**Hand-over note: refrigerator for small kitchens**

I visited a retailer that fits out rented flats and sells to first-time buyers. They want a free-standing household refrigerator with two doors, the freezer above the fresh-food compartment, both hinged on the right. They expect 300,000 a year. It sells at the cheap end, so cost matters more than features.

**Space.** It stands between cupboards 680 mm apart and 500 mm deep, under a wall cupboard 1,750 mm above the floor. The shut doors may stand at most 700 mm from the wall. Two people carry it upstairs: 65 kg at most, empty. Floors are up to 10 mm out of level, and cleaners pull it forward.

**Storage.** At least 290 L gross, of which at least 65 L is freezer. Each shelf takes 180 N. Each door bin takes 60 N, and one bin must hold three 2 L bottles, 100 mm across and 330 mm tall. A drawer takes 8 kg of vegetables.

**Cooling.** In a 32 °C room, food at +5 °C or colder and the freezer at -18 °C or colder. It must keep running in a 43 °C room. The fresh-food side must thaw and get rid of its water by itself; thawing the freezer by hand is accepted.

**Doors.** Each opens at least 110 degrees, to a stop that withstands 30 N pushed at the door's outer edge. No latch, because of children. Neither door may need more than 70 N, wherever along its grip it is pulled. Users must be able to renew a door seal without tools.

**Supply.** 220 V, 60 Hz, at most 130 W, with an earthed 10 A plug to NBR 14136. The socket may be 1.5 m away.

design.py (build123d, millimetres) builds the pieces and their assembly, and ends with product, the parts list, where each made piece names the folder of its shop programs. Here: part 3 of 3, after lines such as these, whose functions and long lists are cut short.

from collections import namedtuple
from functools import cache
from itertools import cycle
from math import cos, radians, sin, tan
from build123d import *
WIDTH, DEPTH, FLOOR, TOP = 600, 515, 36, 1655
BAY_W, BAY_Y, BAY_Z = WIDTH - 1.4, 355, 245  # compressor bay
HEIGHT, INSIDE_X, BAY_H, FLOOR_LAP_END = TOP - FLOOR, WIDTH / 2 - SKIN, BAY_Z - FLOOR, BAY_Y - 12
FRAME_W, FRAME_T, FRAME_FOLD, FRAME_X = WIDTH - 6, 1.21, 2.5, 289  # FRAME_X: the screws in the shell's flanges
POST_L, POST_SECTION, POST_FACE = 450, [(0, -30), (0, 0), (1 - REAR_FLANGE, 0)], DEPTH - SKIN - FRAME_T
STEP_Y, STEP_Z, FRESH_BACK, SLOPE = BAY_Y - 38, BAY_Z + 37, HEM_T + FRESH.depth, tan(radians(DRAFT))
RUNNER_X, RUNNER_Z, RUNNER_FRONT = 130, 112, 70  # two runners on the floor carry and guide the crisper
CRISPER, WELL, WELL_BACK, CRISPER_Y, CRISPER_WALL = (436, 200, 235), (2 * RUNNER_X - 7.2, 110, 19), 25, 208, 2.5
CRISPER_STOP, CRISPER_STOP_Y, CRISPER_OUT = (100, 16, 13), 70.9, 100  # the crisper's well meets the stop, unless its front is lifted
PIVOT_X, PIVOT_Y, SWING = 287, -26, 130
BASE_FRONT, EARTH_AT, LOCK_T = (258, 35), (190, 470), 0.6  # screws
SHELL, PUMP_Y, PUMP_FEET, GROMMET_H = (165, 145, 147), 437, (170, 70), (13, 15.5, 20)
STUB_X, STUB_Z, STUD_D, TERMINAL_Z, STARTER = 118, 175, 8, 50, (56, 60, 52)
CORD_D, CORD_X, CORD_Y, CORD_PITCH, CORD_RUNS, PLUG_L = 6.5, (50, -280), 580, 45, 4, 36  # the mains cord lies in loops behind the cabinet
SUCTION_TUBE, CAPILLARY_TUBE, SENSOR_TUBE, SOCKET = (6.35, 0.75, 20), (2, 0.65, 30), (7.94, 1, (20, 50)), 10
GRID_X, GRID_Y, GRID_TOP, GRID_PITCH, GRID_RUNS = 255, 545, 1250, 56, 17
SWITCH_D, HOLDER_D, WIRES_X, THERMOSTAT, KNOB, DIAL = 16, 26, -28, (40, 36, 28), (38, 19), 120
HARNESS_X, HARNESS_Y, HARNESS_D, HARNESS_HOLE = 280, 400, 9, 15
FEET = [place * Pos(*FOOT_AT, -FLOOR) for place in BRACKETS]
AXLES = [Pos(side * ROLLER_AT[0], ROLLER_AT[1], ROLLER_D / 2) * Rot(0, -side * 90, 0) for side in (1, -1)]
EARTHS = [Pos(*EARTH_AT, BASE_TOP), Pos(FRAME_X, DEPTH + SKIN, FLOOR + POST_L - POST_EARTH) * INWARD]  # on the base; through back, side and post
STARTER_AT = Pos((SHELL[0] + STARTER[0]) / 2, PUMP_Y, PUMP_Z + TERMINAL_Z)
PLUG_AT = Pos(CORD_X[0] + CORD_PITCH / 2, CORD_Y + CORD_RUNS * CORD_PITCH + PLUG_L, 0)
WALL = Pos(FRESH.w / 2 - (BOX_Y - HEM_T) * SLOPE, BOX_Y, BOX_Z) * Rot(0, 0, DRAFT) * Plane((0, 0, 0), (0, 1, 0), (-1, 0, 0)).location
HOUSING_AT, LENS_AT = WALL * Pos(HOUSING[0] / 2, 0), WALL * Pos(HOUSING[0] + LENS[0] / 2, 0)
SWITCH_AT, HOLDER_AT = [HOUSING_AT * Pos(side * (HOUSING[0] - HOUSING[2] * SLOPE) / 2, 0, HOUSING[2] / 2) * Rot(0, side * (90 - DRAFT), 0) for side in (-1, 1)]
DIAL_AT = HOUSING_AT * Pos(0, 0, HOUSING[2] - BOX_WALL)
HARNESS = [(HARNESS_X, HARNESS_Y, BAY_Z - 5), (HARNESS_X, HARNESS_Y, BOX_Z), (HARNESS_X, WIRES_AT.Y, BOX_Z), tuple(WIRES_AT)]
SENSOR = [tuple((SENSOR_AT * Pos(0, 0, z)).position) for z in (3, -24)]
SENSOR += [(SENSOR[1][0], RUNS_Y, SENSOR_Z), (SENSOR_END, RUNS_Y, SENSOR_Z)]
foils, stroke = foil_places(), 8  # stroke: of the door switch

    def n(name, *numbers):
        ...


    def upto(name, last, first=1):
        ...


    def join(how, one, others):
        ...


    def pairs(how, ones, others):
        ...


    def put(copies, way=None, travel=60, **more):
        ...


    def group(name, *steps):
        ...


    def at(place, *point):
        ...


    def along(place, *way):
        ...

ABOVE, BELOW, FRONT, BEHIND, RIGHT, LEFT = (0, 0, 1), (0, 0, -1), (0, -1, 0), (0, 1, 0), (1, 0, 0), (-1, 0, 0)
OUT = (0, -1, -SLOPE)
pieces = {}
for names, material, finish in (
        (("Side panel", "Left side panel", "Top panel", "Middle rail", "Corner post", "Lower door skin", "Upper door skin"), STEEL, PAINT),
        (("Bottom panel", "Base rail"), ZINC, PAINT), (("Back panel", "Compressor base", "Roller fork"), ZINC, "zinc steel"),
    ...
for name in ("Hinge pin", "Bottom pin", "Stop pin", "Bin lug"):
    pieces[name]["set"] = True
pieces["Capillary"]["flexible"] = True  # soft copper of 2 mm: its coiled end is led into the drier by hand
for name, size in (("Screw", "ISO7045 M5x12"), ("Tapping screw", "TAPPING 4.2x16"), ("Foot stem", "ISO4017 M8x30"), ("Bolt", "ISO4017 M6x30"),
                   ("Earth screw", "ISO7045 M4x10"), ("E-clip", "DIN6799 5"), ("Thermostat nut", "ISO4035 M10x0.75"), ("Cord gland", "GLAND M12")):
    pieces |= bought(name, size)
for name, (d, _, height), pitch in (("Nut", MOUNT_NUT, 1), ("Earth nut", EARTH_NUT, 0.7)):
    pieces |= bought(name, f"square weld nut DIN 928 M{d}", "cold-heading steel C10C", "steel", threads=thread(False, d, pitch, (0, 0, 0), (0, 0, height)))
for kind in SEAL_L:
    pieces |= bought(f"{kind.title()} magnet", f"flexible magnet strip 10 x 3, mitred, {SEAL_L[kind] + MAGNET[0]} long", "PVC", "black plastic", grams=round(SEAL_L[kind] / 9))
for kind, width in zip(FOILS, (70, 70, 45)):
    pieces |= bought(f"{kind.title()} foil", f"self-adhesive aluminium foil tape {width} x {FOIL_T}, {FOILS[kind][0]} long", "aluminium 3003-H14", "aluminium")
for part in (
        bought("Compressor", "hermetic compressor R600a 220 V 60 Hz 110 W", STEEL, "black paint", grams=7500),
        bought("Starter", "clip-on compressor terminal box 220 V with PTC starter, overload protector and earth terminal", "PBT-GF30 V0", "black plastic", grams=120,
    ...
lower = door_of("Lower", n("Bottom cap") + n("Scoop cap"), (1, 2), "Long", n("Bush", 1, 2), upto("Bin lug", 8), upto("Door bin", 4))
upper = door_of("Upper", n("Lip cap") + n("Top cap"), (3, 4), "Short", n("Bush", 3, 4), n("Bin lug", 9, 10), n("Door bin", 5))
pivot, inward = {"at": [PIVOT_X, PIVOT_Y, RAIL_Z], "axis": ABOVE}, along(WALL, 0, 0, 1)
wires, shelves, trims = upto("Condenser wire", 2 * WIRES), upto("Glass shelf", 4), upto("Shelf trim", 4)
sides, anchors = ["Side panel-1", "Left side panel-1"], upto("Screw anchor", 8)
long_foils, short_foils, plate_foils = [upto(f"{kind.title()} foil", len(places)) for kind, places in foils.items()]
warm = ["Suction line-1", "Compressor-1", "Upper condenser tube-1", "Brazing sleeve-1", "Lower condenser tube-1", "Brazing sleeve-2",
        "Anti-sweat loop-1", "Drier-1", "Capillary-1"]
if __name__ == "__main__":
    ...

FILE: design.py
    cold = ["Capillary-1", "Reducer-1", "Rear freezer evaporator-1", "Coupling-1", "Front freezer evaporator-1", "Coupling-2",
            "Fresh-food evaporator-1", "Accumulator-1", "Suction line-1"]

    # Live goes to the thermostat and back to the starter; the lamp's branch runs through the door switch to neutral
    def wire(colour, *stations, d=2.2):
        return {"d": d, "finish": colour + " plastic", "through": [["cabinet", tuple(point), tuple(way)] for point, way in stations]}

    def core(colour, shift, *end, d=2.2):
        """One core of the harness, or its sleeve, from the starter's terminals up the right wall into the control box."""
        rise, turn, entry = [Vector(point) + Vector(shift) * 2.1 for point in HARNESS[:3]]
        return wire(colour, (Vector(at(STARTER_AT, 15, -15, STARTER[2] / 2)) + Vector(*shift[:2]) * 2.1, ABOVE), (rise - (0, 0, 20), ABOVE), (turn - (0, 0, 12), ABOVE),
                    (turn - (0, 12, 0), FRONT), (entry + (0, 12, 0), FRONT), (entry - (12, 0, 0), LEFT), (entry - (24, 0, 0), LEFT), *end, d=d)

    terminals = [at(DIAL_AT, -THERMOSTAT[0] / 2 - 4, y, 6 - THERMOSTAT[2]) for y in (-10, 0, 10)]
    switch, holder = [at(SWITCH_AT, 0, y, -26) for y in (-4, 4)], [at(HOLDER_AT, 0, y, -12) for y in (-6, 6)]
    loops = []

    for run, way in zip(range(CORD_RUNS), cycle((LEFT, RIGHT))):
        y, z, (start, end) = CORD_Y + run * CORD_PITCH, CORD_D / 2, CORD_X[::-way[0]]
        loops += [((start, y, z), way), ((end, y, z), way), ((end + way[0] * CORD_PITCH / 2, y + CORD_PITCH / 2, z), BEHIND)]
    cables = [wire("white", *[(at(STARTER_AT, 8, STARTER[1] / 2 + y), BEHIND) for y in (-9, 30)], *loops, (at(PLUG_AT, 0, -PLUG_L, 8.5), BEHIND), d=CORD_D),
              *[wire("green", (at(STARTER_AT, STARTER[0] / 2, 15, z), RIGHT), *via, (at(place, 0, 0, LOCK_T + 1), RIGHT))
                for place, z, via in zip(EARTHS, (0, 8), ([], [((FRAME_X - 30, DEPTH + 4, BAY_Z - 15), ABOVE)]))],
              core("black", (0, 0, 0), d=HARNESS_D - 0.2),
              core("brown", (1, 1, 1), (terminals[0], LEFT)), core("black", (1, -1, -1), (terminals[1], LEFT)), core("green", (-1, -1, 1), (terminals[2], LEFT)),
              core("blue", (-1, 1, -1), (at(HOUSING_AT, 0, 6, 12), BEHIND), (holder[1], BEHIND)),
              wire("brown", (terminals[0], FRONT), (switch[0], FRONT)),
              wire("black", (switch[1], BEHIND), (at(HOUSING_AT, 0, -6, 12), BEHIND), (holder[0], BEHIND)),
              {**wire("", (at(DIAL_AT, -12, -12, -THERMOSTAT[2]), RIGHT), (SENSOR[0], RIGHT), (Vector(SENSOR[1]) + (0, SENSOR_TUBE[2][0], 0), BEHIND),
                      (Vector(SENSOR[2]) - (0, SENSOR_TUBE[2][1], 0), BEHIND), (Vector(SENSOR[2]) - (SENSOR_TUBE[2][1], 0, 0), LEFT),
                      (Vector(SENSOR[3]) + (5, 0, 0), LEFT), d=2), "finish": "copper"}]

    product = {
        "name": "Two-door top-freezer refrigerator, 334 L",
        "yearly": 300000,
        "pieces": pieces,
        "bodies": {"cabinet": n("Side panel"), "lower door": lower[0] + n("Egg tray") + n("Groove filler"), "upper door": upper[0] + n("Badge strip"),
                   "crisper": n("Crisper"), "dial": n("Knob") + n("Thermostat shaft"), "plunger": n("Switch plunger"),
                   **{f"roller {i}": n("Roller", i) for i in (1, 2)}, **{f"foot {i}": n("Foot", i) + n("Foot stem", i) for i in (1, 2)}},
        "joins": [
            *lower[1], *upper[1], ["Badge strip-1", "Top cap-1", "glue"], ["Groove filler-1", "Scoop cap-1", "glue"], ["Egg tray-1", "Door bin-4", "rests"],
            # Spot and projection welds, made before painting, earth the shell: sides and top by the masked weld nut on the right post,
            # the bottom by the base's screws in its masked threads, and the bare back by the toothed washer and two screws that cut into the posts
            *join("weld", "Top panel-1", sides + n("Backing plate")), *pairs("weld", sides, n("Corner post", 1, 2)), ["Corner post-1", "Earth nut-2", "weld"],
            *pairs("weld", sides, n("Backing plate", 2, 3)), *join("weld", "Middle rail-1", n("Backing plate", 2, 3)),
            *join("weld", "Bottom panel-1", n("Base rail") + n("Backing plate", 6, 7)), *join("weld", "Base rail-1", n("Backing plate", 4, 5)),
            # hot melt seals the other laps, and the foam bonds shell and liners
            *[[side, panel, "glue"] for side in sides for panel in ("Bottom panel-1", "Back panel-1", "Fresh-food liner-1", "Freezer liner-1")],
            *join("glue", "Fresh-food liner-1", ["Bottom panel-1", "Middle rail-1"]), *join("glue", "Freezer liner-1", ["Top panel-1", "Middle rail-1"]),
            *join("glue", "Cabinet foam-1", [*sides, "Top panel-1", "Bottom panel-1", "Back panel-1", "Middle rail-1", "Fresh-food liner-1", "Freezer liner-1",
                                             "Evaporator plate-1", *cold[2:-1:2], "Anti-sweat loop-1", "Drain tube-1", "Sensor tube-1"]),
            *join("glue", "Fresh-food liner-1", ["Evaporator plate-1", "Gutter-1", "Crisper stop-1", *anchors[:4]]), *join("glue", "Back panel-1", anchors[4:]),
            # the cold tubes lie on the freezer's liner and on the plate; the foil holds them there and spreads their cold
            *join("glue", "Freezer liner-1", long_foils + short_foils), *join("glue", "Rear freezer evaporator-1", long_foils[:6] + short_foils[:5]),
            *join("glue", "Front freezer evaporator-1", long_foils[6:] + short_foils[5:]), *join("glue", "Evaporator plate-1", plate_foils),
            *join("glue", "Fresh-food evaporator-1", plate_foils[:-1]), ["Sensor tube-1", plate_foils[-1], "glue"],
            ["Gutter-1", "Drain tube-1", "glue"], ["Tube seal-1", "Bottom panel-1", "glue"], *[[one, "Bottom panel-1", "snap"] for one in ("Harness grommet-1", "Fill plug-1")],
            ["Hinge pin-1", "Top hinge-1", "stake"], ["Stop pin-1", "Foot bracket-1", "stake"], ["Bottom pin-1", "Foot bracket-1", "stake"],
            ["Hinge cover-1", "Top hinge-1", "press"], ["Middle hinge-1", "Middle pin-1", "overmould"], *pairs("overmould", n("Foot", 1, 2), n("Foot stem", 1, 2)),
            # resistance welds
            *join("weld", "Compressor base-1", n("Roller fork", 1, 2) + upto("Nut", 4) + n("Earth nut")),
            *join("weld", "Upper condenser tube-1", wires + n("Condenser clip", 1, 2)),
            *join("weld", "Lower condenser tube-1", wires + n("Condenser clip", 3, 4)),
            *pairs("solder", warm, warm[1:]), *pairs("crimp", cold, cold[1:]), ["Capillary-1", "Suction line-1", "solder"],
            ["Compressor-1", "Starter-1", "snap"], ["Compressor-1", "Drip tray-1", "press"],
            *join("snap", "Control housing-1", ["Door switch-1", "Lamp holder-1"]), ["Knob-1", "Thermostat shaft-1", "press"],
            *pairs("glue", trims, shelves), *[[shelf, "Fresh-food liner-1", "rests"] for shelf in shelves], ["Ice tray-1", "Freezer liner-1", "rests"]],
        "joints": [
            {"name": "door", "type": "hinge", "on": "cabinet", "moves": "lower door", **pivot, "range": [0, SWING]},
            {"name": "freezer", "type": "hinge", "on": "cabinet", "moves": "upper door", **pivot, "range": [0, SWING]},
            {"name": "plunger", "type": "slide", "on": "cabinet", "moves": "plunger", "at": at(SWITCH_AT), "axis": FRONT, "range": [0, stroke]},
            {"name": "dial", "type": "hinge", "on": "cabinet", "moves": "dial", "at": at(DIAL_AT), "axis": inward, "range": [-DIAL, DIAL],
             "holds_by": ["Thermostat shaft-1", "Thermostat-1"]},
            {"name": "crisper", "type": "slide", "on": "cabinet", "moves": "crisper", "at": (0, CRISPER_Y, RUNNER_Z), "axis": OUT,
             "range": [0, CRISPER_OUT], "after": {"door": SWING}, "lifts_off": True},
            *[{"name": f"roller {i}", "type": "hinge", "on": "cabinet", "moves": f"roller {i}", "at": at(place), "axis": RIGHT} for i, place in enumerate(AXLES, 1)],
            *[{"name": f"level {i}", "type": "screw", "on": "cabinet", "moves": f"foot {i}", "at": at(place), "axis": BELOW, "pitch": 1.25,
               "range": [0, 16 * 360], "comes_out": True} for i, place in enumerate(FEET, 1)]],
        "stops": [{"joint": "door", "at": SWING, "between": ["Bottom cap-1", "Stop pin-1"]}, {"joint": "freezer", "at": SWING, "between": ["Lip cap-1", "Middle hinge-1"]},
                  {"joint": "door", "at": 0, "between": ["Cross gasket-1", "Middle rail-1"]}, {"joint": "freezer", "at": 0, "between": ["Cross gasket-4", "Middle rail-1"]},
                  {"joint": "crisper", "at": CRISPER_OUT, "between": ["Crisper-1", "Crisper stop-1"]}],
        "followers": [{"joint": "plunger", "between": ["Switch plunger-1", "Lower door liner-1"], "toward": 1}],
        "cables": cables,
        "order": [
            # A backing plate seats only in the gap of a side's hem, and meets the rail only if hand and way up are right: these are the first welds
            group("right side", put(sides[:1]), put(n("Backing plate", 2), BEHIND),
                  group("right post", put(n("Corner post")), put(n("Earth nut", 2), FRONT)), put(["@right post"], BELOW, POST_L + 10)),
            group("left side", put(sides[1:]), put(n("Backing plate", 3), BEHIND), put(n("Corner post", 2), BELOW, POST_L + 10)),
            put(n("Middle rail")), put(["@right side", "@left side"], BEHIND),
            group("top", put(n("Top panel")), put(n("Backing plate"), BELOW)), put(["@top"], ABOVE),
            put(n("Anti-sweat loop"), path=[[0, 4, 0], [0, 0, -HEIGHT]]), put(n("Screw", 5, 6), FRONT),
            group("freezer coil", put(n("Rear freezer evaporator")), put(n("Coupling"), ABOVE), put(n("Front freezer evaporator"), path=[[0, 0, 15], [0, -500, 0]]),
                  put(n("Coupling", 2) + n("Reducer"), BELOW, 300)),
            group("freezer", put(n("Freezer liner")), put(["@freezer coil"], BEHIND, DEPTH), put(long_foils[::2], ABOVE), put(long_foils[1::2], BELOW),
                  *[put([foil for foil, place in zip(short_foils, foils["short"]) if place.position.X * way[0] > 0], way) for way in (RIGHT, LEFT)]),
            group("fresh food", put(n("Fresh-food liner")), put(anchors[:4], RIGHT), put(n("Evaporator plate"), BEHIND), put(n("Sensor tube"), RIGHT, 400),
                  put(n("Fresh-food evaporator"), BEHIND), put(plate_foils, BEHIND)),
            put(["@freezer"], BEHIND, DEPTH + 10), put(["@fresh food"], BELOW, 1200), put(n("Accumulator"), BELOW, 1200),
            group("bottom", put(n("Bottom panel")), put(n("Base rail"), path=[[0, 3, 0], [0, 0, 250]]), put(upto("Backing plate", 7, 4), ABOVE, 250), put(n("Harness grommet"), ABOVE)),
            put(["@bottom"], BELOW, 250), put(n("Tapping screw", 13, 14), FRONT), put(n("Drain tube"), BELOW, 300),
            group("heat exchanger", put(n("Suction line")), put(n("Capillary"), LEFT, 200)), put(["@heat exchanger"], BELOW, 1000), put(n("Tube seal"), in_place="wound"),
            group("back", put(n("Back panel")), put(anchors[4:], FRONT)), put(["@back"], BEHIND), put(n("Tapping screw", 15, 16), BEHIND),
            put(n("Cabinet foam"), in_place="poured"), put(n("Fill plug"), BEHIND, 200),
            put(n("Toothed washer", 2), BEHIND), put(n("Earth screw", 2), BEHIND), put(n("Brazing sleeve", 2), BELOW, 200),
            group("condenser", put(n("Upper condenser tube")), put(n("Brazing sleeve"), LEFT, 500), put(n("Lower condenser tube"), LEFT, 560),
                  put(wires[::2], FRONT), put(wires[1::2], BEHIND), put(upto("Condenser clip", 4), FRONT, 160)),
            put(["@condenser"], BELOW, GRID_TOP), put(upto("Tapping screw", 4), BEHIND),
            group("machine", put(n("Compressor base")), put(upto("Nut", 4) + n("Earth nut"), BELOW), put(n("Roller fork", 1, 2), BELOW), put(n("Roller", 1, 2), BELOW),
                  put(n("Axle"), RIGHT, 80), put(n("Axle", 2), LEFT, 80), put(n("E-clip"), ABOVE), put(n("E-clip", 2), BELOW),
                  put(n("Toothed washer"), ABOVE), put(n("Earth screw"), ABOVE),
                  group("pump", put(n("Compressor")), put(upto("Grommet", 4), BELOW), *[put(n("Sleeve", *pair), path=[[0, 0, 22], [x, 0, 0]]) for pair, x in (((1, 2), 80), ((3, 4), -80))]), put(["@pump"], ABOVE),
                  put(upto("Bolt", 4), ABOVE, 180), put(n("Starter"), RIGHT, 230), put(n("Cord gland"), BEHIND), put(n("Drip tray"), ABOVE)),
            put(["@machine"], BELOW, 220), put(upto("Screw", 14, 11) + upto("Tapping screw", 8, 5), BEHIND, 220),
            put(n("Drier"), path=[[0, 0, -12], [-25, 0, 0], [0, 100, 0]]), put(n("Plug"), BEHIND),
            put(n("Gutter"), path=[[0, 0, 30], [0, -500, 0]]),
            put(n("Crisper stop"), path=[[0, 0, 20], [0, -500, 0]]),
            group("controls", put(n("Control housing")), put(n("Thermostat") + n("Thermostat shaft"), along(WALL, 0, 0, -1), 80), put(n("Thermostat nut"), inward),
                  put(n("Knob"), inward), put(n("Door switch") + n("Switch plunger"), FRONT), put(n("Lamp holder"), along(HOLDER_AT, 0, 0, 1)), put(n("Lamp"), along(HOLDER_AT, 0, 0, 1))),
            *[put(copies, path=[[-100, -2, 0], [0, -320, 0]]) for copies in (["@controls"], n("Lens"), upto("Tapping screw", 12, 9))],
            *[step for shelf, trim in zip(shelves, trims) for step in (group(shelf + " trimmed", put([shelf]), put([trim], OUT)), put([f"@{shelf} trimmed"], OUT, 500))],
            put(n("Crisper"), path=[[0, 0, 9], [0, -400, -400 * SLOPE]]), put(n("Ice tray"), OUT, 300),
            group("lower door", *lower[2], put(n("Egg tray"), path=[[0, 0, 85], [0, 150, 0]]), put(n("Groove filler"), ABOVE)), put(["@lower door"], FRONT, 200),
            group("bottom hinge", put(n("Foot bracket")), put(n("Bottom pin") + n("Stop pin"), ABOVE)),
            put(["@bottom hinge", "Foot bracket-2"], BELOW), put(upto("Screw", 10, 7), BELOW),
            *[step for i in (1, 2) for step in (group(f"foot {i}", put(n("Foot stem", i)), put(n("Foot", i), BELOW)), put([f"@foot {i}"], BELOW))],
            group("middle hinge", put(n("Middle pin")), put(n("Middle hinge"), ABOVE)),
            put(["@middle hinge"], path=[[0, 0, 22], [0, -100, 0]]), put(n("Screw", 3, 4), FRONT, 100),
            group("upper door", *upper[2], put(n("Badge strip"), FRONT)), put(["@upper door"], path=[[0, 0, 20], [0, -200, 0]], turn={**pivot, "angle": 90}),
            group("top hinge", put(n("Top hinge")), put(n("Hinge pin"), BELOW)), put(["@top hinge"], ABOVE), put(n("Screw", 1, 2), ABOVE), put(n("Hinge cover"), ABOVE)],
        "show": [{"move": {"door": 20}, "seconds": 0.4}, {"light": True, "seconds": 0.1}, {"move": {"door": SWING, "freezer": 110}, "seconds": 1.5},
                 {"move": {"crisper": CRISPER_OUT, "dial": 90}, "seconds": 1.2}, {"move": {"crisper": 0}, "seconds": 1},
                 {"move": {"door": 0, "freezer": 0}, "seconds": 1.6}, {"light": False, "seconds": 0.2}],
        "carries": [{"on": n("Glass shelf", 3), "newtons": 200}, {"on": n("Door bin", 2), "newtons": 65}],
        "spec": {"size": [603, None, 1666], "grams": 53000, "volts": 220, "watts": 112, "hot": {"Compressor-1": 70},
                 "work": [{"drive": "door", "by": "hand", "out": "plunger", "travel": stroke}],
                 "flows": [{"of": "refrigerant R600a", "bar": 8, "in": (STUB_X, PUMP_Y, STUB_Z), "out": (-STUB_X, PUMP_Y, STUB_Z), "bore": 0.65}]},
    }
